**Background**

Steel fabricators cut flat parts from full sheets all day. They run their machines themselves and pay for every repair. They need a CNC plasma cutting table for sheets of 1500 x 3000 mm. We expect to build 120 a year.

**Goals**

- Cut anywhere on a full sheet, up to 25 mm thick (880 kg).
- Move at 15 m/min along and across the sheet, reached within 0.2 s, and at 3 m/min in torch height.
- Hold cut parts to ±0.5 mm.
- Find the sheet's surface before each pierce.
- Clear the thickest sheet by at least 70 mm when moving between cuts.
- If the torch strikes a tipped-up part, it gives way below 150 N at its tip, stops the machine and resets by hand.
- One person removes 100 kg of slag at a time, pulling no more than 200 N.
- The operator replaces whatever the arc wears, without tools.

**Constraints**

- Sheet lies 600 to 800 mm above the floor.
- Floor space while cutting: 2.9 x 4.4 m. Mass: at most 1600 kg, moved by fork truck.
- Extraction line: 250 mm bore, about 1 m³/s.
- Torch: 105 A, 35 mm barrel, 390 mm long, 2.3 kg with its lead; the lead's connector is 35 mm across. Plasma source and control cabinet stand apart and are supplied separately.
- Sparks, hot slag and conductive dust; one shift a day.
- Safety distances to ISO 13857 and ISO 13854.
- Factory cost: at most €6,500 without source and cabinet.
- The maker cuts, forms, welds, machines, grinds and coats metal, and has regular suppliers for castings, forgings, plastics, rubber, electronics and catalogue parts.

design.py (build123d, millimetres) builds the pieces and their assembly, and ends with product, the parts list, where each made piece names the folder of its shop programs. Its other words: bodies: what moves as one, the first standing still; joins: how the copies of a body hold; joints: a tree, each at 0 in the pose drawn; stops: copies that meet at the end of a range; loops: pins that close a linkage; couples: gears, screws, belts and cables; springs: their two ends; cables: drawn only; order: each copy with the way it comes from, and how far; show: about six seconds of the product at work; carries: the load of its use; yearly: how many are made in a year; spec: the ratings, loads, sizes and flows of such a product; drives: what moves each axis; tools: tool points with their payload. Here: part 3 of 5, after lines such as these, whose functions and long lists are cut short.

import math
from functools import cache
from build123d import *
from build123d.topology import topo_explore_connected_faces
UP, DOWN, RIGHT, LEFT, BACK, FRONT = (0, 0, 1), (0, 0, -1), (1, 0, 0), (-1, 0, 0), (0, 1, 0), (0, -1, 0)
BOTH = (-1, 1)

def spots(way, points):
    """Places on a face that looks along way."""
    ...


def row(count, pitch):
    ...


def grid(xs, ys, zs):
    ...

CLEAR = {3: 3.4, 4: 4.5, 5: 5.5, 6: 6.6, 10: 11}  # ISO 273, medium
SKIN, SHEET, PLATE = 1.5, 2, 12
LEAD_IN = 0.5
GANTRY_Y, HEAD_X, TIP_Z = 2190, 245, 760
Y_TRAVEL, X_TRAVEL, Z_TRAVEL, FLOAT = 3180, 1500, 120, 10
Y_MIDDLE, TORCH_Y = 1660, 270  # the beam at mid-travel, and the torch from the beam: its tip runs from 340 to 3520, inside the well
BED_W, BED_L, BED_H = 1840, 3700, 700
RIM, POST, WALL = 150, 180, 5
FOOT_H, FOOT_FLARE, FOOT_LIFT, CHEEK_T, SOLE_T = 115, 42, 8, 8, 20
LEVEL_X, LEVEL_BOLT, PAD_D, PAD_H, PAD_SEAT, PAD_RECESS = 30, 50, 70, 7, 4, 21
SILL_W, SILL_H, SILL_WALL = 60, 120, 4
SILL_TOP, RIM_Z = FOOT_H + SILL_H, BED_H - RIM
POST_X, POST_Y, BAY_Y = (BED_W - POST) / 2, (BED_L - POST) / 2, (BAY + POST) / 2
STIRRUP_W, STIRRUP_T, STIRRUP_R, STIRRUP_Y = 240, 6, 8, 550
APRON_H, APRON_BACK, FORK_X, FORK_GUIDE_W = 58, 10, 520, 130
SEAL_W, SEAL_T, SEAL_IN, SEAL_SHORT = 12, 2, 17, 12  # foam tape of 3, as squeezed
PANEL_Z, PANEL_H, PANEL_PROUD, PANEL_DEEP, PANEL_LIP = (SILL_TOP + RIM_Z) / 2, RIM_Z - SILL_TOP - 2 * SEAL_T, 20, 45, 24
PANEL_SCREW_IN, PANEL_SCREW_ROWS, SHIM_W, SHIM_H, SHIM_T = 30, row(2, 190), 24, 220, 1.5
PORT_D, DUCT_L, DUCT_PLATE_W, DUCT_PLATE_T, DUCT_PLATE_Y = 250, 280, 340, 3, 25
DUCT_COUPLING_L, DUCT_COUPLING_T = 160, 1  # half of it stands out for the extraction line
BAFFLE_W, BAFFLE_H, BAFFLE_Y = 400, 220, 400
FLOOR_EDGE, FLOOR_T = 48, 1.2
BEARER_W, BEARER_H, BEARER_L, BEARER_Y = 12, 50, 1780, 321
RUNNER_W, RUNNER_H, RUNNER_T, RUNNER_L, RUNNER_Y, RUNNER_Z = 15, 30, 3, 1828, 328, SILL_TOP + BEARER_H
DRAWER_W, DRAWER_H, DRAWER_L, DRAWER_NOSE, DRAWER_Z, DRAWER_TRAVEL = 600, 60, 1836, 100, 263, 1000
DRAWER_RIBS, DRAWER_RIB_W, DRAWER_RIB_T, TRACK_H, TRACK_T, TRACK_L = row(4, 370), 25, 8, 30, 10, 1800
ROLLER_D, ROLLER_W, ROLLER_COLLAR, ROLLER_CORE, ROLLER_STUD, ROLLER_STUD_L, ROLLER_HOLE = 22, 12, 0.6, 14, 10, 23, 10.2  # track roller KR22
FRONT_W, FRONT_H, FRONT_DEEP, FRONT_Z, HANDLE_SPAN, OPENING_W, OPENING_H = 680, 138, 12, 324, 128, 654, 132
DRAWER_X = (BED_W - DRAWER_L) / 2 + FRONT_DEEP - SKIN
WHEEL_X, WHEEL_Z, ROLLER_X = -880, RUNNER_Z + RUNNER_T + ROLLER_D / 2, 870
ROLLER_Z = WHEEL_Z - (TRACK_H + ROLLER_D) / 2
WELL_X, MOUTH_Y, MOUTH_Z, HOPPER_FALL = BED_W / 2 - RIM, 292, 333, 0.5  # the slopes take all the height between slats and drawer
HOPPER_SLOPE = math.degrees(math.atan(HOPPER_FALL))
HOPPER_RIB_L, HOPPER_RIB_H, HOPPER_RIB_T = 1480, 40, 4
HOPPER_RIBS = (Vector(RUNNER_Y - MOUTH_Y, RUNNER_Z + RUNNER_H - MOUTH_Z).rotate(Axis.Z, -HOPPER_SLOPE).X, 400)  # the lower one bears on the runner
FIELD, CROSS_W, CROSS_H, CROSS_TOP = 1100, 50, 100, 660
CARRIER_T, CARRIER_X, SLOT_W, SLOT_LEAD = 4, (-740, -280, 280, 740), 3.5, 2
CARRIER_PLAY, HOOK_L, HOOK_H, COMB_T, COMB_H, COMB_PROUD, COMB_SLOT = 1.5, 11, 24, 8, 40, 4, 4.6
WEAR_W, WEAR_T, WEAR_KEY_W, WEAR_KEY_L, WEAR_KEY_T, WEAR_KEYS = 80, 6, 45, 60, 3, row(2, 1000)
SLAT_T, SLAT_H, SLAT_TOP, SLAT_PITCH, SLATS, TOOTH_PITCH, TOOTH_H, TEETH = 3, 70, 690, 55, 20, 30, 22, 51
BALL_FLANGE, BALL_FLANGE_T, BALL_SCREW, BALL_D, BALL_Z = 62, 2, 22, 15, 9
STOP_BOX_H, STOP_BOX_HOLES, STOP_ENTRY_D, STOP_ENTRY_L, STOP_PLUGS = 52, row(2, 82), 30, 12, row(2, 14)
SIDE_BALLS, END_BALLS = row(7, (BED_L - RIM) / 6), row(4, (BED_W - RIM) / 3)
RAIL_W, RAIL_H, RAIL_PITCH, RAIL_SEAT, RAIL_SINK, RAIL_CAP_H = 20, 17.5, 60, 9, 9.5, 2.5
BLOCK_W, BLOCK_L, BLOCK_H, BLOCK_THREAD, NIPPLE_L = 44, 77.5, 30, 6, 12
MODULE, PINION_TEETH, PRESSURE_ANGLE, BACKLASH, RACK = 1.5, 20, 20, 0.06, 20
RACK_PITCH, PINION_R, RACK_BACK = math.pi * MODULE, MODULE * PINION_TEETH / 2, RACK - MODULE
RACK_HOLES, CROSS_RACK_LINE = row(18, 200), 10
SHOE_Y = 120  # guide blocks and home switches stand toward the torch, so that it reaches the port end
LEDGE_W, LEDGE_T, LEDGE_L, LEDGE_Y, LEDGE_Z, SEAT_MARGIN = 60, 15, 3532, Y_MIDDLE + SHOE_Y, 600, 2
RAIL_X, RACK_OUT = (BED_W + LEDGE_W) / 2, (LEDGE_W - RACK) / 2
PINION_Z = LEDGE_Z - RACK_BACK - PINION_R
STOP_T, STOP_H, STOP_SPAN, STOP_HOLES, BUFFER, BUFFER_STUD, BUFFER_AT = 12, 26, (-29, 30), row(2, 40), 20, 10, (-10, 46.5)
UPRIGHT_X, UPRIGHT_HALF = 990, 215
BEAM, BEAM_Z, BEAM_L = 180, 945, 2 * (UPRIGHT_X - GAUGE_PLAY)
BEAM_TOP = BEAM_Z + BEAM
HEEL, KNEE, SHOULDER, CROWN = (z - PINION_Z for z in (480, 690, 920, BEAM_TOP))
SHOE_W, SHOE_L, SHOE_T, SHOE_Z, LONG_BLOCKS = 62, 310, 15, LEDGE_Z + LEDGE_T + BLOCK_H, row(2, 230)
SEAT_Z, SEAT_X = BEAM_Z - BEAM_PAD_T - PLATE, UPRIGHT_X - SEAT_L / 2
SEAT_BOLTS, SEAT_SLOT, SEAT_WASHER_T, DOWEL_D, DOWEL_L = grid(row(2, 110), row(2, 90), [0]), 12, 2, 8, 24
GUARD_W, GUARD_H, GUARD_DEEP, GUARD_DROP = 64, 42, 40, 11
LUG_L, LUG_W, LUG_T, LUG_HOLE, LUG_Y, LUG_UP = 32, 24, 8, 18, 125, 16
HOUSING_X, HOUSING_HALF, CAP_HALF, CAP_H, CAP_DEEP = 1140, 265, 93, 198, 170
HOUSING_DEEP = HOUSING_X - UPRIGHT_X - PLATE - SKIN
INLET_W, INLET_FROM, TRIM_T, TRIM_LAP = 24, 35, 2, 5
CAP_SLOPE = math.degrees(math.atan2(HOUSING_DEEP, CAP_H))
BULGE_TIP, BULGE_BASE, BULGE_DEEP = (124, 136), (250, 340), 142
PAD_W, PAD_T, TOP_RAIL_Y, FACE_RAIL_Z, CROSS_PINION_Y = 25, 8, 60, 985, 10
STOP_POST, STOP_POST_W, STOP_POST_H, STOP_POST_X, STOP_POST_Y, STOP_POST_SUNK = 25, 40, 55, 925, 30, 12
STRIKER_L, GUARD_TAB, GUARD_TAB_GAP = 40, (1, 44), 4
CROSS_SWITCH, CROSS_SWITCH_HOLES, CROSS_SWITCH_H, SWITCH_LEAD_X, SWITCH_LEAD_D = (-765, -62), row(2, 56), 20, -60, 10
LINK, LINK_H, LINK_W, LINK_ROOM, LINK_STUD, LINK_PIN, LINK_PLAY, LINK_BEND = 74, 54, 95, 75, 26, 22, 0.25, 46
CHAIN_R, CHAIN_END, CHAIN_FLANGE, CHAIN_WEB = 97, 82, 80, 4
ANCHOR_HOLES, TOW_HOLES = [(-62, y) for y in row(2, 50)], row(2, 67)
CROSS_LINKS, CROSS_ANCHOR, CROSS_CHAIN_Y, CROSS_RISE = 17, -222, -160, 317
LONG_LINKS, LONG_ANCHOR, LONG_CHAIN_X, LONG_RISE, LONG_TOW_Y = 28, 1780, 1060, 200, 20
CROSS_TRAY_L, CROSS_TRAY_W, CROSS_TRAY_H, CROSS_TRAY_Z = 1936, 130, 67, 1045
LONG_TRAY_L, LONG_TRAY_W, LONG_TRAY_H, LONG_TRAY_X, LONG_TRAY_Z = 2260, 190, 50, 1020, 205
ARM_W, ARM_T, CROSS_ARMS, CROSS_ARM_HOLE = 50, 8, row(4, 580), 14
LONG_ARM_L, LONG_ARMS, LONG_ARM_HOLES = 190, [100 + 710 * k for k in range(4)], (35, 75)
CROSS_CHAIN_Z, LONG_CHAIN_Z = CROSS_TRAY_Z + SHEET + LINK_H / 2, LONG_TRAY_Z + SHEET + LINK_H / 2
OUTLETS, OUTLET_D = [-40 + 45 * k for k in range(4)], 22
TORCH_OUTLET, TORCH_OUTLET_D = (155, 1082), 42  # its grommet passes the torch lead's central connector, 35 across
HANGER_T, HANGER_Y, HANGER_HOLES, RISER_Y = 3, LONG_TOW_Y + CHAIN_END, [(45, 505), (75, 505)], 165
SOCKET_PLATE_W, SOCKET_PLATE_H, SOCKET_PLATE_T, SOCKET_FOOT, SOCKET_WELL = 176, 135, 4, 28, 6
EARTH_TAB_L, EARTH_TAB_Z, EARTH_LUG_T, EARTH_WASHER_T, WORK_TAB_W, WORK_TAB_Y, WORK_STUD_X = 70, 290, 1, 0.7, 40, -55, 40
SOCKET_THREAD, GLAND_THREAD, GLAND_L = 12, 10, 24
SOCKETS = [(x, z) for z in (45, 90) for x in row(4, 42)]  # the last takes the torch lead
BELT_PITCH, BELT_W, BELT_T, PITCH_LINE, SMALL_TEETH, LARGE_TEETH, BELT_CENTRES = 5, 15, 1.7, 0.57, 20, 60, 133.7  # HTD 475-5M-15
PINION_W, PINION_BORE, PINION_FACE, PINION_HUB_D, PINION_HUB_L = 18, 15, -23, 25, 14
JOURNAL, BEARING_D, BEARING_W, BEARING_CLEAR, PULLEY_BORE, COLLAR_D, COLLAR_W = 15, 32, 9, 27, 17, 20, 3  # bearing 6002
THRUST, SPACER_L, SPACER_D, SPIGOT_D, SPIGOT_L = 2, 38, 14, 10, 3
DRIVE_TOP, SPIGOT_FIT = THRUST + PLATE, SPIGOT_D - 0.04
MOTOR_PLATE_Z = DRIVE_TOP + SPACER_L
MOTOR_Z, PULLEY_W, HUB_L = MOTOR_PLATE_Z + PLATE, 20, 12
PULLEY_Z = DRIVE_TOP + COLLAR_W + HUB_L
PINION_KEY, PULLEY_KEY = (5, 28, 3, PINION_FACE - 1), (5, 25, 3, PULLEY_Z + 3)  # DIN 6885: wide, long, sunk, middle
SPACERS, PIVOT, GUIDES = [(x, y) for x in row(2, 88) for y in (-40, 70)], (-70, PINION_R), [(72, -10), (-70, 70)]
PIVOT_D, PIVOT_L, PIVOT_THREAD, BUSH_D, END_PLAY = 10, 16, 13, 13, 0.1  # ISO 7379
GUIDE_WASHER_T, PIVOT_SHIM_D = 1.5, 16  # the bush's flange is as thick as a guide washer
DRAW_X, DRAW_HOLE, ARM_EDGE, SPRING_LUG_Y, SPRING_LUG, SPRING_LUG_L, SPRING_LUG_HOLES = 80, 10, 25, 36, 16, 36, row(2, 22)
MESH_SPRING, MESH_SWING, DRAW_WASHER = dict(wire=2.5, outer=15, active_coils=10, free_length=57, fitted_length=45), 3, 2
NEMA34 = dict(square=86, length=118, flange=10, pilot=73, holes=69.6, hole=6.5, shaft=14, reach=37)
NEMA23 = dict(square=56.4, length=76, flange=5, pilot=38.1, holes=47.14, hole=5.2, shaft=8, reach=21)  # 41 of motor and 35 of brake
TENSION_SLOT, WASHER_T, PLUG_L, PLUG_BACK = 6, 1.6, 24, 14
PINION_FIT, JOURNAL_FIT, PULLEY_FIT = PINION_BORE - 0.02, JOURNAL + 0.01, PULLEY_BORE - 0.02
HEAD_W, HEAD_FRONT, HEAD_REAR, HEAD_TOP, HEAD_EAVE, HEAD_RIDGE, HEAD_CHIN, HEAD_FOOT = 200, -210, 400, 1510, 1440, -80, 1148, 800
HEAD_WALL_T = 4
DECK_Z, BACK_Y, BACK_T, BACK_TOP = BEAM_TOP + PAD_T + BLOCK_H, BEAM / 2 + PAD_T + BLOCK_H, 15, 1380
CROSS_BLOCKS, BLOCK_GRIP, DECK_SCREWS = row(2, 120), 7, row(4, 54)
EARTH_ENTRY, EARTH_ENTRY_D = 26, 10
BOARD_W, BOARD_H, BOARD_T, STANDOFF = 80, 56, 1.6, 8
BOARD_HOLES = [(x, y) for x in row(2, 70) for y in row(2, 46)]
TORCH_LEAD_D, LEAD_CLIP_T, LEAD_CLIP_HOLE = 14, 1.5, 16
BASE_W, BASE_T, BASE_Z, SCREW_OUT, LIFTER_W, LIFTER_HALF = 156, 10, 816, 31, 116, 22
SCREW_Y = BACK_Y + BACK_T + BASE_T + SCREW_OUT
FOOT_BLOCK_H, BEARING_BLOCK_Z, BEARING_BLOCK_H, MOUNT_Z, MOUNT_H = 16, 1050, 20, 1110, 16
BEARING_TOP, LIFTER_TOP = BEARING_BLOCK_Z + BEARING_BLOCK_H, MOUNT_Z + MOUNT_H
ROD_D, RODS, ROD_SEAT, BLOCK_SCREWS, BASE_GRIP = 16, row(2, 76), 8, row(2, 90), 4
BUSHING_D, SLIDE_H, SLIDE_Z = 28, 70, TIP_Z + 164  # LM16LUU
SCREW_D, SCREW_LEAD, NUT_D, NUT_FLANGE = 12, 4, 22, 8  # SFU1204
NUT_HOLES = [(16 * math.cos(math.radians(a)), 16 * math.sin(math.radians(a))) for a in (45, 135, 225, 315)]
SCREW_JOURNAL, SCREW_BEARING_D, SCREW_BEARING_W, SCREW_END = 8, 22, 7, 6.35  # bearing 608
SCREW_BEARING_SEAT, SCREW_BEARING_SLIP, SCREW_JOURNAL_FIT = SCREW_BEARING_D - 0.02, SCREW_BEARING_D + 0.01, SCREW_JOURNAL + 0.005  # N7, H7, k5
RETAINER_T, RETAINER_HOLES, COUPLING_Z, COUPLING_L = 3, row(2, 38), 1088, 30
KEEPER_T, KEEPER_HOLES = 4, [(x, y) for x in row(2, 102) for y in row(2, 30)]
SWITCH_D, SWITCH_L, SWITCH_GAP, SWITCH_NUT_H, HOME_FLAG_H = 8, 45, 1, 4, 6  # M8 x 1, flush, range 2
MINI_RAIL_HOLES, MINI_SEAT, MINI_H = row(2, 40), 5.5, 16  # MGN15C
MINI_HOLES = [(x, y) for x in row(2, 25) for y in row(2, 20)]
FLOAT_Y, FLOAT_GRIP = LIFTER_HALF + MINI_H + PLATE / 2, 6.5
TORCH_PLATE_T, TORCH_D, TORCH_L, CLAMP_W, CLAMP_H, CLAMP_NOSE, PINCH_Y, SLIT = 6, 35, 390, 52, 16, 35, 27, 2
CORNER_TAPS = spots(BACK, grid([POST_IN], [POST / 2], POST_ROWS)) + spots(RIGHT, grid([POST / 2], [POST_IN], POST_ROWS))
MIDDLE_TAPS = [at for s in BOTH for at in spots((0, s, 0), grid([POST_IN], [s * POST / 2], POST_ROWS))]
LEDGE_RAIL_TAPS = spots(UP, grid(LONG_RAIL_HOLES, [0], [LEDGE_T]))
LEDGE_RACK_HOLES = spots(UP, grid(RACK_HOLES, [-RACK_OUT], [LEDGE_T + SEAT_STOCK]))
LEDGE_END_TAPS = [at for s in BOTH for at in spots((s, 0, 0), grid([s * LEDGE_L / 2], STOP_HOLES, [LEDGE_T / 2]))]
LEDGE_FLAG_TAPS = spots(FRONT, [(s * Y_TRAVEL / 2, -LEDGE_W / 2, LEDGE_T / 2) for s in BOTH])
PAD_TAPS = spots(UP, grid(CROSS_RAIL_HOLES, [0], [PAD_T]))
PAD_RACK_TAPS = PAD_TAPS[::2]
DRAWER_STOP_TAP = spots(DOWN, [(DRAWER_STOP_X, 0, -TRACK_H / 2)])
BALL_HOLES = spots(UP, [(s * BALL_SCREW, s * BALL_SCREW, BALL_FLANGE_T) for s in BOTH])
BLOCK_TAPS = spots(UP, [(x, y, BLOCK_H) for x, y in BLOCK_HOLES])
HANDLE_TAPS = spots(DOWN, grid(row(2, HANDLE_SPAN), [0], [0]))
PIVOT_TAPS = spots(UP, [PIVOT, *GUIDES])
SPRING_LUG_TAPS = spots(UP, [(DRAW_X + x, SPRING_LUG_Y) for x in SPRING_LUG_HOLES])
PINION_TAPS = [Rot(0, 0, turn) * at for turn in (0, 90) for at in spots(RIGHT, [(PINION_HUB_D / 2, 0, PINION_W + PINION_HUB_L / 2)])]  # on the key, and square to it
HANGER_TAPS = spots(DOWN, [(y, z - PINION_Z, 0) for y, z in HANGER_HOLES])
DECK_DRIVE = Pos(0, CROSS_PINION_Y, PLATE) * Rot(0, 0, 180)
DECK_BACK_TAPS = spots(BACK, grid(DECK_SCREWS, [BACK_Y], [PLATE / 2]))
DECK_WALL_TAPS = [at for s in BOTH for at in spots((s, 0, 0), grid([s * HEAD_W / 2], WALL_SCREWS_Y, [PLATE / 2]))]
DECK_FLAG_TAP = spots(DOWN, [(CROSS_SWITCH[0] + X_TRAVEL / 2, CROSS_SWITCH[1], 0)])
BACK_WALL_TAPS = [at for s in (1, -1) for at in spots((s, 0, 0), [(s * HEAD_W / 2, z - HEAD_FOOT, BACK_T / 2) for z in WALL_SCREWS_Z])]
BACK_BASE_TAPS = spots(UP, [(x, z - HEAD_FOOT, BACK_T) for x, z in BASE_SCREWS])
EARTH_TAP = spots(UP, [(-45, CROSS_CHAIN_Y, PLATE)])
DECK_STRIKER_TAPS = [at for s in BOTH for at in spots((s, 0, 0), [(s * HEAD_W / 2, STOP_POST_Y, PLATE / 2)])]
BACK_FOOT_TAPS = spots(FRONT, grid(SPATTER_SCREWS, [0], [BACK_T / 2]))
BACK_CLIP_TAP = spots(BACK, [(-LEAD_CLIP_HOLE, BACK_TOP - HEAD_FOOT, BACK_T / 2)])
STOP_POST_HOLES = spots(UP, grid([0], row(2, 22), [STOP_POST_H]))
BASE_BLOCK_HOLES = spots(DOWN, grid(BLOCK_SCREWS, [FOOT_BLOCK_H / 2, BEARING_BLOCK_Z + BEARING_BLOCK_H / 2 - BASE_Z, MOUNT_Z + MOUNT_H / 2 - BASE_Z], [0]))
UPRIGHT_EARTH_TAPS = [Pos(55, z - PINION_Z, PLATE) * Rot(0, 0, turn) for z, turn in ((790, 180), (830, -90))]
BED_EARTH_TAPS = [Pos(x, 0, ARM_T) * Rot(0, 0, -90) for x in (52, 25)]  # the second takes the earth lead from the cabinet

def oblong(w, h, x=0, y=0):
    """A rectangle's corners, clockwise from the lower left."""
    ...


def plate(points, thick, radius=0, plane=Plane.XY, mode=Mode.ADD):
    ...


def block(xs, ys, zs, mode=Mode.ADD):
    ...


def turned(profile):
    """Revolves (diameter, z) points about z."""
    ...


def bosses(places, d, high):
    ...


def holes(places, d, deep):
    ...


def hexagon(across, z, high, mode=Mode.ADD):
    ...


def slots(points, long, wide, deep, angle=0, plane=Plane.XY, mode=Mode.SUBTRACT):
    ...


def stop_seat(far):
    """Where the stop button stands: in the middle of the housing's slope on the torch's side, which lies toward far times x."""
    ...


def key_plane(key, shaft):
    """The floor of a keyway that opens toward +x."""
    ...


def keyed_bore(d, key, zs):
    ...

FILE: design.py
def make_pinion():
    """Involute teeth, with a gap toward +y. Its key bears 34 MPa at rated thrust and 55 at the peak; two set screws take up the play."""
    pressure = math.radians(PRESSURE_ANGLE)
    base, root, tip = PINION_R * math.cos(pressure), PINION_R - 1.25 * MODULE, PINION_R + MODULE

    def flank(radius, side):
        roll = math.acos(min(base / radius, 1))
        angle = math.pi / 2 / PINION_TEETH + math.tan(pressure) - pressure - math.tan(roll) + roll
        return radius * math.cos(angle), side * radius * math.sin(angle)

    with BuildSketch() as tooth:
        with BuildLine():
            for s in BOTH:
                Spline(*[flank(base + (tip - base) * (k / 5) ** 1.5, s) for k in range(6)])
            Line(flank(tip, -1), flank(tip, 1))
            Polyline(flank(base, -1), flank(root - 1, -1), flank(root - 1, 1), flank(base, 1))
        make_face()
    with BuildPart() as pinion:
        with BuildSketch():
            Circle(root)
            with PolarLocations(0, PINION_TEETH, 180 / PINION_TEETH):
                add(tooth.sketch)
        extrude(amount=PINION_W)
        bosses([(0, 0, PINION_W)], PINION_HUB_D, PINION_HUB_L)
        keyed_bore(PINION_BORE, PINION_KEY, (0, PINION_W + PINION_HUB_L))
        holes(PINION_TAPS, 4, PINION_HUB_D / 2)
    return pinion.part


def pulley_radius(teeth):
    return teeth * BELT_PITCH / 2 / math.pi - PITCH_LINE


def pulley_rim(teeth):
    with BuildSketch() as rim:
        Circle(pulley_radius(teeth))
        with PolarLocations(pulley_radius(teeth) - 0.6, teeth):
            Circle(1.55, mode=Mode.SUBTRACT)
    extrude(rim.sketch, PULLEY_W)


def make_large_pulley():
    with BuildPart() as pulley:
        pulley_rim(LARGE_TEETH)
        bosses([(0, 0, -HUB_L)], 38, HUB_L)
        keyed_bore(PULLEY_BORE, PULLEY_KEY, (-HUB_L, PULLEY_W))
        holes(spots(RIGHT, [(19, 0, -5)]), 5, 12)
    return pulley.part


def make_small_pulley():
    with BuildPart() as pulley:
        pulley_rim(SMALL_TEETH)
        bosses([(0, 0, 0), (0, 0, PULLEY_W - 1)], 35, 1)
        bosses([(0, 0, PULLEY_W)], 30, 10)
        keyed_bore(NEMA34["shaft"], PULLEY_KEY, (0, PULLEY_W + 10))
        holes(spots(RIGHT, [(15, 0, PULLEY_W + 5)]), 5, 10)
    return pulley.part


def make_belt():
    # The belt's back without its teeth
    large, small = pulley_radius(LARGE_TEETH), pulley_radius(SMALL_TEETH)
    sin = (large - small) / BELT_CENTRES
    cos = math.sqrt(1 - sin * sin)
    with BuildPart() as belt:
        with BuildSketch():
            for more, mode in ((BELT_T, Mode.ADD), (0, Mode.SUBTRACT)):
                a, b = large + more, small + more
                with BuildLine():
                    low = ThreePointArc((-a * cos, a * sin), (0, -a), (a * cos, a * sin))
                    high = ThreePointArc((b * cos, BELT_CENTRES + b * sin), (0, BELT_CENTRES + b), (-b * cos, BELT_CENTRES + b * sin))
                    Line(low @ 1, high @ 0)
                    Line(high @ 1, low @ 0)
                make_face(mode=mode)
        extrude(amount=BELT_W)
    return belt.part


def parallel_key(key):
    with BuildPart() as piece:
        slots([(0, 0)], key[1], key[0], key[0], mode=Mode.ADD)
    return piece.part


def stator(frame):
    """A stepper's case: flange on z = 0, shaft side down, its plug toward +x."""
    square, length, corners = frame["square"], frame["length"], oblong(frame["holes"], frame["holes"])
    with BuildPart() as case:
        plate(oblong(square, square), length, 4)
        for x, y in oblong(square, square):  # room for the screw heads
            wide = square - frame["holes"] + 2 * frame["hole"]
            plate(oblong(wide, wide, x, y), length, frame["hole"], Plane.XY.offset(frame["flange"]), Mode.SUBTRACT)
        bosses([(0, 0, -1.6)], frame["pilot"], 1.6)
        bosses(spots(RIGHT, [(square / 2, 0, length - PLUG_BACK)]), 16, PLUG_L)
        holes(spots(DOWN, corners), frame["hole"], frame["flange"])
        holes([(0, 0, length - 5)], frame["shaft"] + 0.1, length)
        holes([(0, 0, length - 15)], square * 0.6 + 0.5, length - 30)
    return case.part


def rotor(frame, keyed=False):
    length = frame["length"]
    with BuildPart() as core:
        bosses([(0, 0, -frame["reach"])], frame["shaft"], frame["reach"] + length - 6)
        bosses([(0, 0, 15 + END_PLAY)], frame["square"] * 0.6, length - 30 - 2 * END_PLAY)
        if keyed:
            slots([(0, 0)], PULLEY_KEY[1], PULLEY_KEY[0], PULLEY_KEY[0], plane=key_plane((*PULLEY_KEY[:3], -18), frame["shaft"]), mode=Mode.ADD)
    return core.part


def make_ball_screw():
    """z = 0 on top of the fixed bearings."""
    foot, shoulder, top = BASE_Z + FOOT_BLOCK_H - BEARING_TOP, -2 * SCREW_BEARING_W, COUPLING_Z - BEARING_TOP + 13
    with BuildPart() as screw:
        turned([(0, foot - SCREW_BEARING_W), (SCREW_JOURNAL_FIT, foot - SCREW_BEARING_W), (SCREW_JOURNAL_FIT, foot + 0.5), (SCREW_D, foot + 0.5), (SCREW_D, shoulder),
                (SCREW_JOURNAL_FIT, shoulder), (SCREW_JOURNAL_FIT, -LEAD_IN), (SCREW_JOURNAL, 0), (SCREW_JOURNAL, 12), (SCREW_END, 12), (SCREW_END, top), (0, top)])
    return screw.part


def make_ball_nut():
    with BuildPart() as body:
        with BuildSketch():
            Circle(21)
            Rectangle(42, 30, mode=Mode.INTERSECT)
        extrude(amount=NUT_FLANGE)
        bosses([(0, 0, -27)], NUT_D, 27)
        holes([(0, 0, NUT_FLANGE)], SCREW_D + 0.1, 35)
        holes(spots(DOWN, NUT_HOLES), CLEAR[4], NUT_FLANGE)
    return body.part


def make_screw_lock_nut():
    with BuildPart() as lock:
        bosses([(0, 0, 0)], SCREW_D, 4)
        hexagon(13, 4, 6)
        holes([(0, 0, 10)], SCREW_JOURNAL, 10)
    return lock.part


def make_coupling():
    # Its slits and two clamp screws are left out
    middle = COUPLING_L / 2
    with BuildPart() as coupling:
        turned([(SCREW_END, 0), (25, 0), (25, 10), (22, 10), (22, 20), (25, 20), (25, COUPLING_L), (NEMA23["shaft"], COUPLING_L), (NEMA23["shaft"], middle), (SCREW_END, middle)])
    return coupling.part


def make_proximity_switch():
    """Its sensing face lies on z = 0."""
    with BuildPart() as barrel:
        turned([(0, 0), (SWITCH_D, 0), (SWITCH_D, SWITCH_L - 7), (6, SWITCH_L - 7), (5, SWITCH_L), (0, SWITCH_L)])
    return barrel.part


def make_cross_switch():
    top = CROSS_SWITCH_H
    with BuildPart() as case:
        plate(oblong(76, 36), top, 4)
        turned([(0, top), (34, top), (34, top + 6), (24, top + 11), (0, top + 11)])
        holes(grid(CROSS_SWITCH_HOLES, [0], [top]), CLEAR[4], top)
    return case.part


def socket(mouth, pins, d=16, lead=8):
    """A keyed bulkhead socket: the flange lies on z = 0, and the machine's lead leaves below."""
    with BuildPart() as shell:
        turned([(0, -SOCKET_WELL), (lead, -SOCKET_WELL), (lead, -SOCKET_THREAD), (d, -SOCKET_THREAD), (d, 0), (d + 5, 0), (d + 5, 3), (mouth, 3), (mouth, 14), (mouth - 3, 14), (mouth - 3, 4), (0, 4)])
        hexagon(d + 6, 0, 3)
        block((-0.6, 0.6), (mouth / 2 - 2.3, mouth / 2 - 1), (4, 14))
        bosses([Rot(0, 0, (k + 0.5) * 360 / pins) * Pos(0, mouth / 5, 4) for k in range(pins)], mouth / 10, 7)
    return shell.part


def gland(d, lead):
    """Screws onto a socket's tail, locks it in the plate and grips the lead."""
    with BuildPart() as shell:
        hexagon(d + 6, 0, 12)
        turned([(0, 12), (d + 4, 12), (d + 4, GLAND_L - 4), (d - 2, GLAND_L), (0, GLAND_L)])
        holes([(0, 0, GLAND_L)], lead, GLAND_L)
        holes(spots(DOWN, [(0, 0, 0)]), d, GLAND_THREAD)
    return shell.part


def make_stop_box():
    with BuildPart() as case:
        plate(oblong(68, 68), STOP_BOX_H, 6)
        plate(oblong(96, 24), 4, 6)
        holes(grid(STOP_BOX_HOLES, [0], [4]), CLEAR[5], 4)
        holes([(0, 0, STOP_BOX_H)], 22, 15)
        bosses([(0, 0, -STOP_ENTRY_L)], STOP_ENTRY_D, STOP_ENTRY_L)
        holes(spots(DOWN, grid([0], STOP_PLUGS, [-STOP_ENTRY_L])), 8, STOP_ENTRY_L)  # the loop's two plugs
    return case.part


def make_stop_button():
    with BuildPart() as button:
        turned([(0, -15), (22, -15), (22, 0), (29, 0), (29, 12), (40, 16), (40, 23), (28, 28), (0, 30)])
    return button.part


def chain_cheeks(at, toward, inner, pinned=False):
    """A pair of a chain link's side plates round the joint at x = at: inner ones carry the studs, outer ones the eyes."""
    middle = (LINK_ROOM + LINK_W) / 4
    near, far = (LINK_ROOM / 2, middle) if inner else (middle + LINK_PLAY, LINK_W / 2)
    for s in BOTH:
        bosses(spots((0, s, 0), [(at, s * near, 0)]), LINK_H, far - near)
        block(sorted((at, toward)), sorted((s * near, s * far)), (-LINK_H / 2, LINK_H / 2))
        outside = spots((0, s, 0), [(at, s * LINK_W / 2, 0)])
        if inner:
            bosses(spots((0, s, 0), [(at, s * far, 0)]), LINK_STUD, LINK_W / 2 - far)
        else:
            holes(outside, LINK_STUD + 2 * LINK_PLAY, far - near)
        if pinned:
            holes(outside, LINK_PIN, CHAIN_WEB)


def chain_frame(xs, high=LINK_H):
    """The cross bars and webs that the leads run through."""
    block(xs, (-LINK_W / 2, LINK_W / 2), (-high / 2, high / 2))
    block(xs, (-LINK_ROOM / 2, LINK_ROOM / 2), (CHAIN_WEB - LINK_H / 2, LINK_H / 2 - CHAIN_WEB), Mode.SUBTRACT)


def tie_slots(x):
    """Each lead is tied down here, at both ends of its chain."""
    slots([(x, y) for y in row(7, 11)], 6, 3, CHAIN_WEB, plane=Plane.XY.offset(-LINK_H / 2))


def chain_link(pinned):
    """Eyes at the origin, studs one pitch along x; the chain curls toward +z."""
    with BuildPart() as link:
        chain_frame((LINK_H / 2 + 0.5, LINK - LINK_H / 2 - 0.5))
        chain_cheeks(0, LINK / 2, False)
        chain_cheeks(LINK, LINK / 2, True, pinned)
    return link.part


def chain_anchor(pinned):
    with BuildPart() as anchor:
        chain_frame((LINK_H / 2 - LINK, -LINK_H / 2 - 0.5))
        chain_cheeks(0, -LINK / 2, True, pinned)
        block((-CHAIN_END, -LINK / 2), (-LINK_W / 2, LINK_W / 2), (-LINK_H / 2, CHAIN_WEB - LINK_H / 2))
        holes([(x, y, CHAIN_WEB - LINK_H / 2) for x, y in ANCHOR_HOLES], CLEAR[5], CHAIN_WEB)
        tie_slots(7 - CHAIN_END)
    return anchor.part


def make_chain_tow():
    with BuildPart() as tow:
        chain_frame((LINK_H / 2 + 0.5, CHAIN_END))
        chain_frame((CHAIN_END - CHAIN_WEB, CHAIN_END), CHAIN_FLANGE)
        chain_cheeks(0, LINK / 2, False)
        holes(spots(RIGHT, grid([CHAIN_END], [0], TOW_HOLES)), CLEAR[5], CHAIN_WEB)
        tie_slots(CHAIN_END - 25)
    return tow.part


# The torch and its consumables as (diameter, height above the tip)
TORCH = {
    "body": [(6, 58), (24, 58), (24, 70), (TORCH_D, 70), (TORCH_D, 330), (26, 335), (18, TORCH_L), (4, TORCH_L), (4, 68), (6, 68)],
    "electrode": [(0, 8), (4, 8), (7, 11), (7, 30), (10, 30), (10, 58), (6, 58), (6, 66), (3, 66), (3, 20), (0, 20)],
    "swirl ring": [(10.1, 21), (18.9, 21), (18.9, 25), (17, 25), (17, 50), (18.9, 50), (18.9, 58), (10.1, 58)],
    "nozzle": [(1.3, 3), (5, 3), (12.9, 11), (12.9, 18), (18.9, 18), (18.9, 21), (9.5, 21), (9.5, 11), (4, 6), (1.3, 6)],
    "cap": [(13, 12), (22, 12), (22, 20), (30, 20), (30, 69.5), (24, 69.5), (24, 57), (19, 57), (19, 18), (13, 18)],
    "shield": [(4, 0), (9, 0), (26, 12), (26, 20), (22, 20), (22, 11.5), (7, 1.5), (4, 1.5)],
}


def torch_part(name):
    with BuildPart() as piece:
        turned(TORCH[name])
        if name == "electrode":
            holes(spots(RIGHT, [(5, 0, 25)]), 2, 10)  # the air leaves for the nozzle here
    return piece.part


def make_junction_board():
    with BuildPart() as board:
        plate(oblong(BOARD_W, BOARD_H), BOARD_T)
        holes(spots(DOWN, BOARD_HOLES), 3.2, BOARD_T)
    return board.part


# ==== Where the copies stand


def facing(origin, way):
    """A frame with z along way and y up."""
    return Plane(origin, x_dir=Vector(UP).cross(Vector(way)), z_dir=way).location


def pair(middle, *places):
    """The places, then the same turned half round the middle."""
    return [middle * Rot(0, 0, turn) * at for turn in (0, 180) for at in places]


def within(frames, places, lift=0):
    """Places in each of the frames (or on each copy of a piece), lifted along their own z."""
    return [frame * at * Pos(0, 0, lift) for frame in (AT[frames] if isinstance(frames, str) else frames) for at in places]


def chain_headings(links, reach, rise):
    """The heading of each link, in degrees, with the towed joint reach along the tray from the anchor and rise above it: a lying run, the loop, a sagging run."""
    length, steps = links * LINK, 8

    def headings(lying, sag):
        def at(s):
            return max(0, min((s - lying) / CHAIN_R, math.pi - sag * math.sqrt((length - s) / (length - lying))))
        return [sum(at((k + (j + 0.5) / steps) * LINK) for j in range(steps)) / steps for k in range(links)]

    def miss(lying, sag):
        return sum(LINK * complex(math.cos(a), math.sin(a)) for a in headings(lying, sag)) - complex(reach, rise)

    lying, sag = (length - math.pi * CHAIN_R + reach) / 2, 0.1
    for _ in range(12):
        off = miss(lying, sag)
        by_lying, by_sag = (miss(lying + 0.01, sag) - off) / 0.01, (miss(lying, sag + 0.0001) - off) / 0.0001
        lying, sag = lying - (off / by_sag).imag / (by_lying / by_sag).imag, sag - (off / by_lying).imag / (by_sag / by_lying).imag
    return [math.degrees(a) for a in headings(lying, sag)]


def cross_chain(x=0):
    return chain_headings(CROSS_LINKS, CROSS_ANCHOR - (HEAD_X + x - HEAD_W / 2 - HEAD_WALL_T - CHAIN_END), CROSS_RISE)


def long_chain(y=0):
    return chain_headings(LONG_LINKS, LONG_ANCHOR - (GANTRY_Y + y + LONG_TOW_Y), LONG_RISE)


def chain_places(anchor, headings):
    """Each link's place, and last the towed end's."""
    places, joint = [], Vector()
    for heading in [*headings, 180]:
        places.append(anchor * Pos(joint) * Rot(0, -heading, 0))
        joint += Vector(LINK, 0, 0).rotate(Axis.Y, -heading)
    return places


ALONG, FLIP, HERE = Rot(0, 0, 90), Rot(0, 180, 0), [Location()]
BED, GANTRY, HEAD = Pos(0, BED_L / 2, 0), Pos(0, GANTRY_Y, 0), Pos(HEAD_X, GANTRY_Y, 0)
LIFTER, TORCH_TIP = HEAD * Pos(0, SCREW_Y, 0), HEAD * Pos(0, TORCH_Y, TIP_Z)
FEET = pair(BED, *[Pos(POST_X, y, 0) for y in row(3, POST_Y)])
BAYS = pair(BED, Pos(0, BAY_Y, 0))
FIELDS = [BED * Pos(0, y, 0) for y in row(3, FIELD + CROSS_W)]
AT = {}

# The bed's weldment
AT["Foot sole"] = within(FEET, HERE, FOOT_LIFT)
AT["Foot cheek"] = within("Foot sole", [facing((0, y, SOLE_T), FRONT) for y in (CHEEK_T - POST / 2, POST / 2)])
AT["Corner post"] = pair(BED, Pos(-POST_X, -POST_Y, FOOT_H), Pos(POST_X, -POST_Y, FOOT_H) * ALONG)
AT["Middle post"] = pair(BED, Pos(-POST_X, 0, FOOT_H))
AT["Side sill"] = pair(BED, *[Pos((BED_W - SILL_W) / 2, s * BAY_Y, SILL_TOP - SILL_H / 2) * ALONG for s in BOTH])
AT["Cross sill"] = [BED * Pos(0, y, SILL_TOP - SILL_H / 2) for y in row(3, (BED_L - SILL_W) / 2)] + [BED * Pos(0, 0, RIM_Z - SHEET - SILL_W / 2) * Rot(90, 0, 0)]
AT["Fork stirrup"] = pair(BED, *[Pos((BED_W - SILL_W) / 2, s * STIRRUP_Y, FOOT_LIFT) * ALONG for s in BOTH])
AT["Fork apron"] = pair(BED, facing((0, APRON_BACK - BED_L / 2, FOOT_H), BACK))
AT["Bearer"] = within(BAYS, [Pos(0, s * BEARER_Y, SILL_TOP) for s in BOTH])
AT["Runner"] = within(BAYS, pair(Location(), facing((0, -RUNNER_Y, RUNNER_Z + RUNNER_H / 2), BACK)))
AT["Runner end"] = within(BAYS, [facing((-RUNNER_L / 2, 0, FRONT_Z), LEFT)])
AT["Drawer floor"] = within(BAYS, HERE, SILL_TOP)
AT["End floor"] = pair(BED, Pos(0, -BED_L / 2, SILL_TOP))
AT["Middle floor"] = [BED * Pos(0, 0, SILL_TOP)]
AT["Spark baffle"] = [Pos(0, BAFFLE_Y, SILL_TOP + FLOOR_T)]
AT["Duct plate"] = [facing((0, DUCT_PLATE_Y, PANEL_Z), BACK)]
AT["Duct"] = [facing((0, -PANEL_PROUD, PANEL_Z), BACK)]
AT["Hopper side"] = within(BAYS, pair(Location(), facing((WELL_X, 0, MOUTH_Z), LEFT)))
AT["Side beam"] = pair(BED, Pos((BED_W - RIM) / 2, 0, BED_H - RIM / 2) * ALONG)
AT["End beam"] = pair(BED, Pos(0, (RIM - BED_L) / 2, BED_H - RIM / 2))
AT["Cross member"] = [BED * Pos(0, y, CROSS_TOP - CROSS_H / 2) for y in row(2, FIELD + CROSS_W)]
AT["Carrier comb"] = within(FIELDS, pair(Location(), facing((0, -FIELD / 2, CROSS_TOP + COMB_PROUD), BACK)))
AT["Rail ledge"] = pair(Pos(0, LEDGE_Y, 0), Pos(RAIL_X, 0, LEDGE_Z) * ALONG)
AT["Earth tab"] = [BED * Pos(BED_W / 2, 0, EARTH_TAB_Z)]
AT["Work tab"] = within("Earth tab", [Pos(0, WORK_TAB_Y, 0)])
AT["Long tray arm"] = [Pos(BED_W / 2, y, LONG_TRAY_Z - ARM_T) for y in LONG_ARMS]

# What is fitted to the bed
AT["Levelling pad"] = within(FEET, [Pos(LEVEL_X, 0, 0)])
AT["Levelling bolt"] = within("Levelling pad", HERE, PAD_SEAT + LEVEL_BOLT)
AT["Levelling nut"] = within("Levelling pad", HERE, FOOT_LIFT + SOLE_T)
AT["Work stud"] = within("Work tab", spots(DOWN, [(WORK_STUD_X, 0, 0)]))
AT["Work washer"] = within("Work tab", [Pos(WORK_STUD_X, 0, ARM_T)])
AT["Work nut"] = within("Work washer", HERE, SEAT_WASHER_T)
AT["Hopper end"], AT["Hopper ridge"] = (within(BAYS, [slope], SHEET) for slope in pair(Location(), Pos(0, MOUTH_Y, MOUTH_Z) * Rot(HOPPER_SLOPE, 0, 0)))
AT["Hopper rib"] = within(AT["Hopper end"] + AT["Hopper ridge"], [Pos(0, y + HOPPER_RIB_T / 2, -HOPPER_RIB_H) for y in HOPPER_RIBS])
AT["Wear strip"] = within("Cross member", HERE, CROSS_H / 2 + COMB_PROUD)
AT["Wear key"] = within("Wear strip", [Pos(x, 0, -WEAR_KEY_T) for x in WEAR_KEYS])
AT["Slat carrier"] = within(FIELDS, [facing((x - CARRIER_T / 2, 0, CROSS_TOP), RIGHT) for x in CARRIER_X])
AT["Slat"] = within(FIELDS, [facing((0, y - SLAT_T / 2, SLAT_TOP), BACK) for y in row(SLATS, SLAT_PITCH)])

AT["Port panel"] = [facing((0, -PANEL_PROUD, PANEL_Z), BACK)]
AT["Duct coupling"] = within("Duct", HERE, -DUCT_COUPLING_L / 2)
AT["End panel"] = [facing((0, BED_L + PANEL_PROUD, PANEL_Z), FRONT)]
AT["Side panel"] = pair(BED, *[facing((BED_W / 2, s * BAY_Y, PANEL_Z), LEFT) for s in BOTH])
AT["End panel screw"] = [post_at * tap * Pos(0, 0, SHIM_T + SKIN) for k, post_at in enumerate(AT["Corner post"]) for tap in (CORNER_TAPS[:2] if k % 2 else CORNER_TAPS[2:])]
AT["Side panel screw"] = [post_at * tap * Pos(0, 0, SHIM_T + SKIN) for k, post_at in enumerate(AT["Corner post"]) for tap in (CORNER_TAPS[2:] if k % 2 else CORNER_TAPS[:2])] + within("Middle post", MIDDLE_TAPS, SHIM_T + SKIN)
AT["Panel shim"] = [facing((at.position.X, at.position.Y, PANEL_Z), at.z_axis.direction) * Pos(0, 0, -SHIM_T - SKIN) for at in (AT["End panel screw"] + AT["Side panel screw"])[::2]]
PANEL_LIPS = [Plane((0, s * PANEL_H / 2, SEAL_IN), x_dir=RIGHT, z_dir=(0, s, 0)).location for s in BOTH]
AT["End seal"] = within(within(AT["Port panel"] + AT["End panel"], HERE, PANEL_PROUD), PANEL_LIPS)
AT["Side seal"] = within("Side panel", PANEL_LIPS)
AT["Drawer"] = within(BAYS, [Pos(DRAWER_X, 0, DRAWER_Z)])
AT["Drawer rib"] = within("Drawer", [Pos(x, 0, SHEET) * ALONG for x in DRAWER_RIBS])
AT["Drawer track"] = within("Drawer", [Pos(0, s * (DRAWER_W + TRACK_T) / 2, WHEEL_Z - DRAWER_Z) for s in BOTH])
AT["Drawer stop"] = within("Drawer track", DRAWER_STOP_TAP)
AT["Roller stud"] = within(BAYS, [facing((DRAWER_X + WHEEL_X, s * (DRAWER_W / 2 + TRACK_T), WHEEL_Z), (0, s, 0)) for s in BOTH]  # two on each drawer, then two on its bearers
                           + [facing((ROLLER_X, s * (BEARER_Y - BEARER_W / 2), ROLLER_Z), (0, -s, 0)) for s in BOTH])
AT["Roller"] = within("Roller stud", HERE, ROLLER_COLLAR)
AT["Roller nut"] = [at * FLIP * Pos(0, 0, BEARER_W if k % 4 > 1 else TRACK_T + SHEET) for k, at in enumerate(AT["Roller stud"])]
AT["Drawer front"] = within("Drawer", [facing((DRAWER_L / 2 + SKIN, 0, FRONT_Z - DRAWER_Z), LEFT)])
AT["Handle"] = within("Drawer front", [FLIP])
AT["Handle screw"] = within("Handle", HANDLE_TAPS, SKIN + SHEET)
AT["Ball cup"] = within("Side beam", [Pos(x, 0, RIM / 2) for x in SIDE_BALLS[1:]]) + within("End beam", [Pos(x, 0, RIM / 2) for x in END_BALLS[1:]])
AT["Transfer ball"] = within("Ball cup", HERE, BALL_Z)
AT["Ball cup screw"] = within("Ball cup", BALL_HOLES)
AT["Long rail"] = within("Rail ledge", HERE, LEDGE_T)
AT["Long rail screw"] = within("Rail ledge", LEDGE_RAIL_TAPS, RAIL_SEAT)
AT["Long rail cap"] = within("Rail ledge", LEDGE_RAIL_TAPS, RAIL_H - RAIL_CAP_H)
AT["Long rack"] = within("Rail ledge", [facing((0, -RACK_OUT, -RACK_BACK), FRONT)])
AT["Rack screw"] = within("Rail ledge", LEDGE_RACK_HOLES)
AT["Home flag"] = within("Rail ledge", LEDGE_FLAG_TAPS)
AT["End stop"] = within("Rail ledge", [facing((x, 0, LEDGE_T / 2), LEFT) for x in (-LEDGE_L / 2, LEDGE_L / 2 + STOP_T)])
AT["End stop screw"] = within("Rail ledge", LEDGE_END_TAPS, STOP_T)
AT["Long buffer"] = [at * Pos(*BUFFER_AT) * inward for at, inward in zip(AT["End stop"], 2 * [FLIP, Pos(0, 0, STOP_T)])]
AT["Long tray"] = [Pos(LONG_TRAY_X, LONG_TRAY_L / 2, LONG_TRAY_Z) * ALONG]
AT["Long tray screw"] = within(AT["Long tray arm"][:-1], [Pos(x, 0, ARM_T) for x in LONG_ARM_HOLES], SHEET)
AT["Socket plate"] = [facing((LONG_TRAY_X, LONG_ARMS[-1] - SOCKET_FOOT, LONG_TRAY_Z + SHEET), BACK)]
AT["Socket plate screw"] = within(AT["Long tray arm"][-1:], [Pos(x, 0, ARM_T) for x in LONG_ARM_HOLES], SHEET + SOCKET_PLATE_T)
PLUG_PLACES = within("Socket plate", spots(UP, SOCKETS), SOCKET_PLATE_T)
AT["Motor socket"] = PLUG_PLACES[:3]
AT["Lifter socket"], AT["Gantry socket"], AT["Head socket"], AT["Stop socket"], AT["Torch socket"] = ([at] for at in PLUG_PLACES[3:])
AT["Cable gland"] = within(PLUG_PLACES[:-1], [FLIP], SOCKET_PLATE_T)
AT["Torch gland"] = within("Torch socket", [FLIP], SOCKET_PLATE_T)

# The gantry, right side first; every guide block has its grease nipple outward
AT["Upright shoe"] = pair(GANTRY * Pos(0, SHOE_Y, 0), Pos(RAIL_X, 0, SHOE_Z) * ALONG)
AT["Long block"] = within("Upright shoe", pair(Location(), Pos(LONG_BLOCKS[1], 0, -BLOCK_H)))
AT["Shoe screw"] = within("Long block", BLOCK_TAPS, SHOE_T)
AT["Upright plate"] = pair(GANTRY, facing((UPRIGHT_X, 0, PINION_Z), RIGHT))
RIBS = pair(GANTRY, *[facing((UPRIGHT_X, y, SHOE_Z + SHOE_T), FRONT) for y in (PLATE - BEAM / 2, BEAM / 2)])
AT["Upright rib"], AT["Upright gusset"] = RIBS[1:3], RIBS[::3]
AT["Beam seat"] = pair(GANTRY, Pos(SEAT_X, 0, SEAT_Z))
AT["Housing lug"] = within("Upright plate", [Plane((s * LUG_Y, HEEL, PLATE), x_dir=UP, z_dir=BACK).location for s in BOTH]
                           + [Plane((s * (CAP_HALF - SKIN), SHOULDER + LUG_UP, PLATE), x_dir=UP, z_dir=(-s, 0, 0)).location for s in BOTH])
AT["Pinion guard"] = within("Upright plate", [Pos(0, -GUARD_DROP, -GUARD_DEEP)])
AT["Gantry beam"] = [GANTRY * Pos(0, 0, BEAM_Z + BEAM / 2)]
AT["Beam pad"] = within("Beam seat", HERE, PLATE)
AT["Beam washer"] = within("Beam seat", spots(DOWN, SEAT_BOLTS))
AT["Beam bolt"] = within("Beam washer", HERE, SEAT_WASHER_T)
AT["Dowel"] = AT["Beam seat"]
AT["Rail pad"] = within([GANTRY], [Pos(0, TOP_RAIL_Y, BEAM_TOP), facing((0, BEAM / 2, FACE_RAIL_Z), BACK), Pos(0, CROSS_PINION_Y - PINION_R - CROSS_RACK_LINE, BEAM_TOP) * Rot(0, 0, 180)])
AT["Cross rail"] = within(AT["Rail pad"][:2], HERE, PAD_T)
AT["Cross rack"] = [AT["Rail pad"][2] * Pos(0, -CROSS_RACK_LINE, PAD_T + RACK / 2)]
AT["Cross rail screw"] = within(AT["Rail pad"][:2], PAD_TAPS, RAIL_SEAT) + within(AT["Rail pad"][2:], PAD_RACK_TAPS, RAIL_SEAT)
AT["Cross rail cap"] = within(AT["Rail pad"][:2], PAD_TAPS, RAIL_H - RAIL_CAP_H)
AT["Stop post"] = [GANTRY * Pos(s * STOP_POST_X, STOP_POST_Y, BEAM_TOP) for s in BOTH]
AT["Stop post screw"] = within("Stop post", STOP_POST_HOLES, -STOP_POST_SUNK)
AT["Cross switch"] = [GANTRY * Pos(*CROSS_SWITCH, BEAM_TOP)]
AT["Cross switch screw"] = within("Cross switch", [Pos(x, 0, CROSS_SWITCH_H) for x in CROSS_SWITCH_HOLES])
AT["Switch grommet"] = within("Cross switch", [Pos(SWITCH_LEAD_X, 0, 0)])
AT["Cross tray arm"] = [GANTRY * Pos(x, -BEAM / 2, CROSS_TRAY_Z - ARM_T) * Rot(0, 0, -90) for x in CROSS_ARMS]
AT["Cross tray"] = [GANTRY * Pos(0, -BEAM / 2, CROSS_TRAY_Z)]
AT["Cross tray screw"] = within("Cross tray arm", [Pos(CROSS_ARM_HOLE, 0, ARM_T)], SHEET)
AT["Grommet"] = within([GANTRY], spots(FRONT, grid(OUTLETS, [-BEAM / 2 - SHEET], [CROSS_CHAIN_Z])))
AT["Torch grommet"] = within([GANTRY], spots(FRONT, [(TORCH_OUTLET[0], -BEAM / 2 - SHEET, TORCH_OUTLET[1])]))
AT["Chain hanger"] = [GANTRY * facing((LONG_CHAIN_X, HANGER_Y + HANGER_T, LONG_CHAIN_Z + LONG_RISE), FRONT)]
AT["Hanger screw"] = within(AT["Upright plate"][:1], HANGER_TAPS, HANGER_T)
HOUSINGS = pair(GANTRY, facing((HOUSING_X, 0, PINION_Z), LEFT))
AT["Drive housing"], AT["Left housing"] = HOUSINGS[:1], HOUSINGS[1:]
AT["Housing cap"] = within(HOUSINGS, [Pos(0, SHOULDER, 0) * Rot(CAP_SLOPE, 0, 0)])
AT["Housing back"] = within(HOUSINGS, [Pos(0, 0, HOUSING_DEEP - SKIN), Pos(0, 0, HOUSING_DEEP) * FLIP])
AT["Edge trim"] = [at * Pos(far * RISER_Y, HEEL - SKIN, INLET_FROM) for at, far in zip(HOUSINGS, BOTH)]
AT["Motor bulge"] = within(HOUSINGS, [Pos(0, BELT_CENTRES, -BULGE_DEEP)])
AT["Housing screw"] = within("Housing lug", spots(DOWN, [(LUG_HOLE, 0, 0)]), SKIN)
AT["Stop box"] = [at * stop_seat(far) for at, far in zip(HOUSINGS, BOTH)]
AT["Stop button"] = within("Stop box", HERE, STOP_BOX_H)
AT["Stop box screw"] = within("Stop box", [Pos(x, 0, 4) for x in STOP_BOX_HOLES])
AT["Stop box nut"] = within("Stop box", [Pos(x, 0, 0) * FLIP for x in STOP_BOX_HOLES], SKIN)

# The carriage
AT["Cross block"] = [at for rail_at, way in zip(AT["Cross rail"], (1, -1)) for at in pair(rail_at * Pos(way * HEAD_X, 0, 0), Pos(CROSS_BLOCKS[1], 0, 0))]
AT["Cross block screw"] = within("Cross block", BLOCK_TAPS, BLOCK_GRIP)
AT["Deck"] = [HEAD * Pos(0, 0, DECK_Z)]
AT["Deck flag"] = within("Deck", DECK_FLAG_TAP)
AT["Striker"] = within("Deck", DECK_STRIKER_TAPS)
AT["Cross buffer"] = within("Striker", HERE, STRIKER_L)
AT["Back plate"] = [HEAD * facing((0, BACK_Y, HEAD_FOOT), BACK)]
AT["Deck screw"] = within("Deck", DECK_BACK_TAPS, BLOCK_GRIP)
AT["Spatter plate"] = [HEAD * Pos(0, BACK_Y, HEAD_FOOT - SHEET)]
AT["Spatter screw"] = within("Back plate", BACK_FOOT_TAPS, SHEET)
AT["Lead clip"] = [HEAD * Pos(0, BACK_Y + BACK_T / 2, BACK_TOP)]
AT["Lead clip screw"] = within("Back plate", BACK_CLIP_TAP, LEAD_CLIP_T)
AT["Earth washer"] = within("Deck", EARTH_TAP) + within(AT["Upright plate"][:1], UPRIGHT_EARTH_TAPS) + within("Earth tab", BED_EARTH_TAPS[:1])
AT["Earth lug"] = within("Earth washer", HERE, EARTH_WASHER_T)
AT["Earth lock washer"] = within("Earth lug", HERE, EARTH_LUG_T) + within("Earth tab", BED_EARTH_TAPS[1:])
AT["Earth screw"] = within("Earth lock washer", HERE, EARTH_WASHER_T)
AT["Head wall"] = [HEAD * facing((-HEAD_W / 2 - HEAD_WALL_T, 0, DECK_Z), RIGHT)]
AT["Earth grommet"] = within("Head wall", spots(DOWN, [(CROSS_CHAIN_Y, EARTH_ENTRY)]))
AT["Hood side"] = [HEAD * facing((HEAD_W / 2, 0, DECK_Z), RIGHT)]
AT["Hood"] = [HEAD * Pos(0, 0, HEAD_TOP) * FLIP]
AT["Head wall screw"] = within("Deck", DECK_WALL_TAPS[:2], HEAD_WALL_T) + within("Back plate", BACK_WALL_TAPS[:2], HEAD_WALL_T)
AT["Hood screw"] = within("Deck", DECK_WALL_TAPS[2:], SKIN) + within("Back plate", BACK_WALL_TAPS[2:], SKIN)

# The rack drives: right, left, cross. Each shaft is turned so that its pinion stands in mesh
DRIVES = within("Upright plate", HERE, PLATE) + within("Deck", [DECK_DRIVE])
AT["Pinion shaft"] = [at * Rot(0, 0, math.degrees(run / PINION_R)) for at, run in zip(DRIVES, (GANTRY_Y - LEDGE_Y, LEDGE_Y - GANTRY_Y, -HEAD_X))]
AT["Pinion"] = within("Pinion shaft", HERE, PINION_FACE - PINION_W)
AT["Pinion key"] = within("Pinion shaft", [key_plane(PINION_KEY, PINION_BORE).location])
AT["Pinion sleeve"] = within("Pinion", HERE, PINION_W + PINION_HUB_L)
AT["Pinion set screw"] = within("Pinion", [tap * Pos(0, 0, tip - PINION_HUB_D / 2) for tap, tip in zip(PINION_TAPS, (PINION_BORE / 2 + PINION_KEY[0] - PINION_KEY[2], PINION_FIT / 2))], 4)
AT["Pinion washer"] = within("Pinion", [FLIP])
AT["Pinion screw"] = within("Pinion washer", HERE, 1.5)
AT["Pulley key"] = within("Pinion shaft", [key_plane(PULLEY_KEY, PULLEY_BORE).location])
AT["Large pulley"] = within("Pinion shaft", HERE, PULLEY_Z)
AT["Large pulley screw"] = within("Large pulley", spots(RIGHT, [(PULLEY_BORE / 2 + PULLEY_KEY[0] - PULLEY_KEY[2], 0, -5)]), 8)
AT["Shaft bearing inner"] = AT["Shaft bearing outer"] = within(DRIVES, [Pos(0, 0, DRIVE_TOP - BEARING_W), Pos(0, 0, MOTOR_PLATE_Z)])
AT["Drive plate"] = within(DRIVES, HERE, THRUST)
AT["Spacer"] = within(DRIVES, spots(UP, SPACERS), DRIVE_TOP)
AT["Motor plate"] = within(DRIVES, [Pos(0, 0, MOTOR_Z) * FLIP])
AT["Spacer screw"] = within(DRIVES, spots(UP, SPACERS), MOTOR_Z)
AT["Drive stator"] = AT["Drive rotor"] = within(DRIVES, [Pos(0, BELT_CENTRES, MOTOR_Z) * Rot(0, 0, -90)])
AT["Motor screw"] = within("Drive stator", spots(UP, oblong(NEMA34["holes"], NEMA34["holes"])), NEMA34["flange"])
AT["Motor washer"] = within("Drive stator", spots(DOWN, oblong(NEMA34["holes"], NEMA34["holes"])), PLATE)
AT["Motor nut"] = within("Motor washer", HERE, WASHER_T)
AT["Small pulley"] = within("Drive rotor", HERE, PULLEY_Z - MOTOR_Z)
AT["Small pulley screw"] = within("Small pulley", spots(RIGHT, [(NEMA34["shaft"] / 2 + PULLEY_KEY[0] - PULLEY_KEY[2], 0, PULLEY_W + 5)]), 6)
AT["Belt"] = within(DRIVES, HERE, PULLEY_Z + (PULLEY_W - BELT_W) / 2)
AT["Shoulder screw"] = within(DRIVES, PIVOT_TAPS)
AT["Pivot bush"] = within(DRIVES, [Pos(*PIVOT, DRIVE_TOP + GUIDE_WASHER_T) * FLIP])
AT["Thrust washer"] = within(DRIVES, PIVOT_TAPS)
AT["Guide washer"] = within(DRIVES, spots(UP, GUIDES), DRIVE_TOP + END_PLAY)
AT["Pivot shim"] = within(DRIVES, PIVOT_TAPS, DRIVE_TOP + END_PLAY + GUIDE_WASHER_T)
AT["Spring lug"] = within(DRIVES, [Pos(DRAW_X, SPRING_LUG_Y, 0)])
AT["Spring lug screw"] = within(DRIVES, SPRING_LUG_TAPS, SPRING_LUG)
AT["Mesh spring"] = within("Spring lug", spots(BACK, [(0, SPRING_LUG / 2, THRUST + PLATE / 2)]))
AT["Draw washer"] = within("Mesh spring", HERE, MESH_SPRING["fitted_length"])
AT["Draw screw"] = within("Draw washer", HERE, DRAW_WASHER)

# The lifter and the torch
AT["Lifter base"] = [HEAD * facing((0, BACK_Y + BACK_T, BASE_Z), BACK)]
AT["Lifter screw"] = within("Back plate", BACK_BASE_TAPS, BASE_T)
AT["Foot block"] = [LIFTER * Pos(0, 0, BASE_Z)]
AT["Bearing block"] = [LIFTER * Pos(0, 0, BEARING_BLOCK_Z)]
AT["Motor mount"] = [LIFTER * Pos(0, 0, LIFTER_TOP) * FLIP]
AT["Lifter block screw"] = within("Lifter base", BASE_BLOCK_HOLES, BASE_GRIP - BASE_T)
AT["Guide rod"] = within("Foot block", [Pos(x, 0, FOOT_BLOCK_H - ROD_SEAT) for x in RODS])
AT["Rod bumper"] = within([LIFTER], spots(UP, grid(RODS, [0], [BASE_Z + FOOT_BLOCK_H])) + spots(DOWN, grid(RODS, [0], [BEARING_BLOCK_Z])))
AT["Screw bearing inner"] = AT["Screw bearing outer"] = [LIFTER * Pos(0, 0, z - SCREW_BEARING_W) for z in (BASE_Z + FOOT_BLOCK_H, BEARING_TOP - SCREW_BEARING_W, BEARING_TOP)]
AT["Ball screw"] = AT["Screw lock nut"] = AT["Bearing retainer"] = [LIFTER * Pos(0, 0, BEARING_TOP)]
AT["Retainer screw"] = within("Bearing retainer", [Pos(x, 0, RETAINER_T) for x in RETAINER_HOLES])
AT["Coupling"] = [LIFTER * Pos(0, 0, COUPLING_Z)]
AT["Lifter stator"] = AT["Lifter rotor"] = [LIFTER * Pos(0, 0, LIFTER_TOP) * Rot(0, 0, 180)]
AT["Lifter motor screw"] = within("Lifter stator", spots(UP, oblong(NEMA23["holes"], NEMA23["holes"])), NEMA23["flange"])
AT["Slide"] = [LIFTER * Pos(0, 0, SLIDE_Z)]
AT["Ball bushing"] = within("Slide", [Pos(x, 0, 0) for x in RODS])
AT["Ball nut"] = within("Slide", HERE, SLIDE_H)
AT["Ball nut screw"] = within("Ball nut", spots(UP, NUT_HOLES), NUT_FLANGE)
AT["Keeper"] = within("Slide", [FLIP, Pos(0, 0, SLIDE_H)])
AT["Keeper screw"] = within("Keeper", spots(UP, KEEPER_HOLES), KEEPER_T)
AT["Float rail"] = within("Slide", [facing((0, LIFTER_HALF, SLIDE_H / 2), BACK)])
AT["Float rail screw"] = within("Float rail", [Pos(0, y, MINI_SEAT) for y in MINI_RAIL_HOLES])
AT["Float block"] = within("Float rail", [Pos(0, -FLOAT / 2, 0)])
AT["Float plate"] = within("Float block", HERE, MINI_H)
AT["Float plate screw"] = within("Float plate", spots(UP, MINI_HOLES), FLOAT_GRIP)
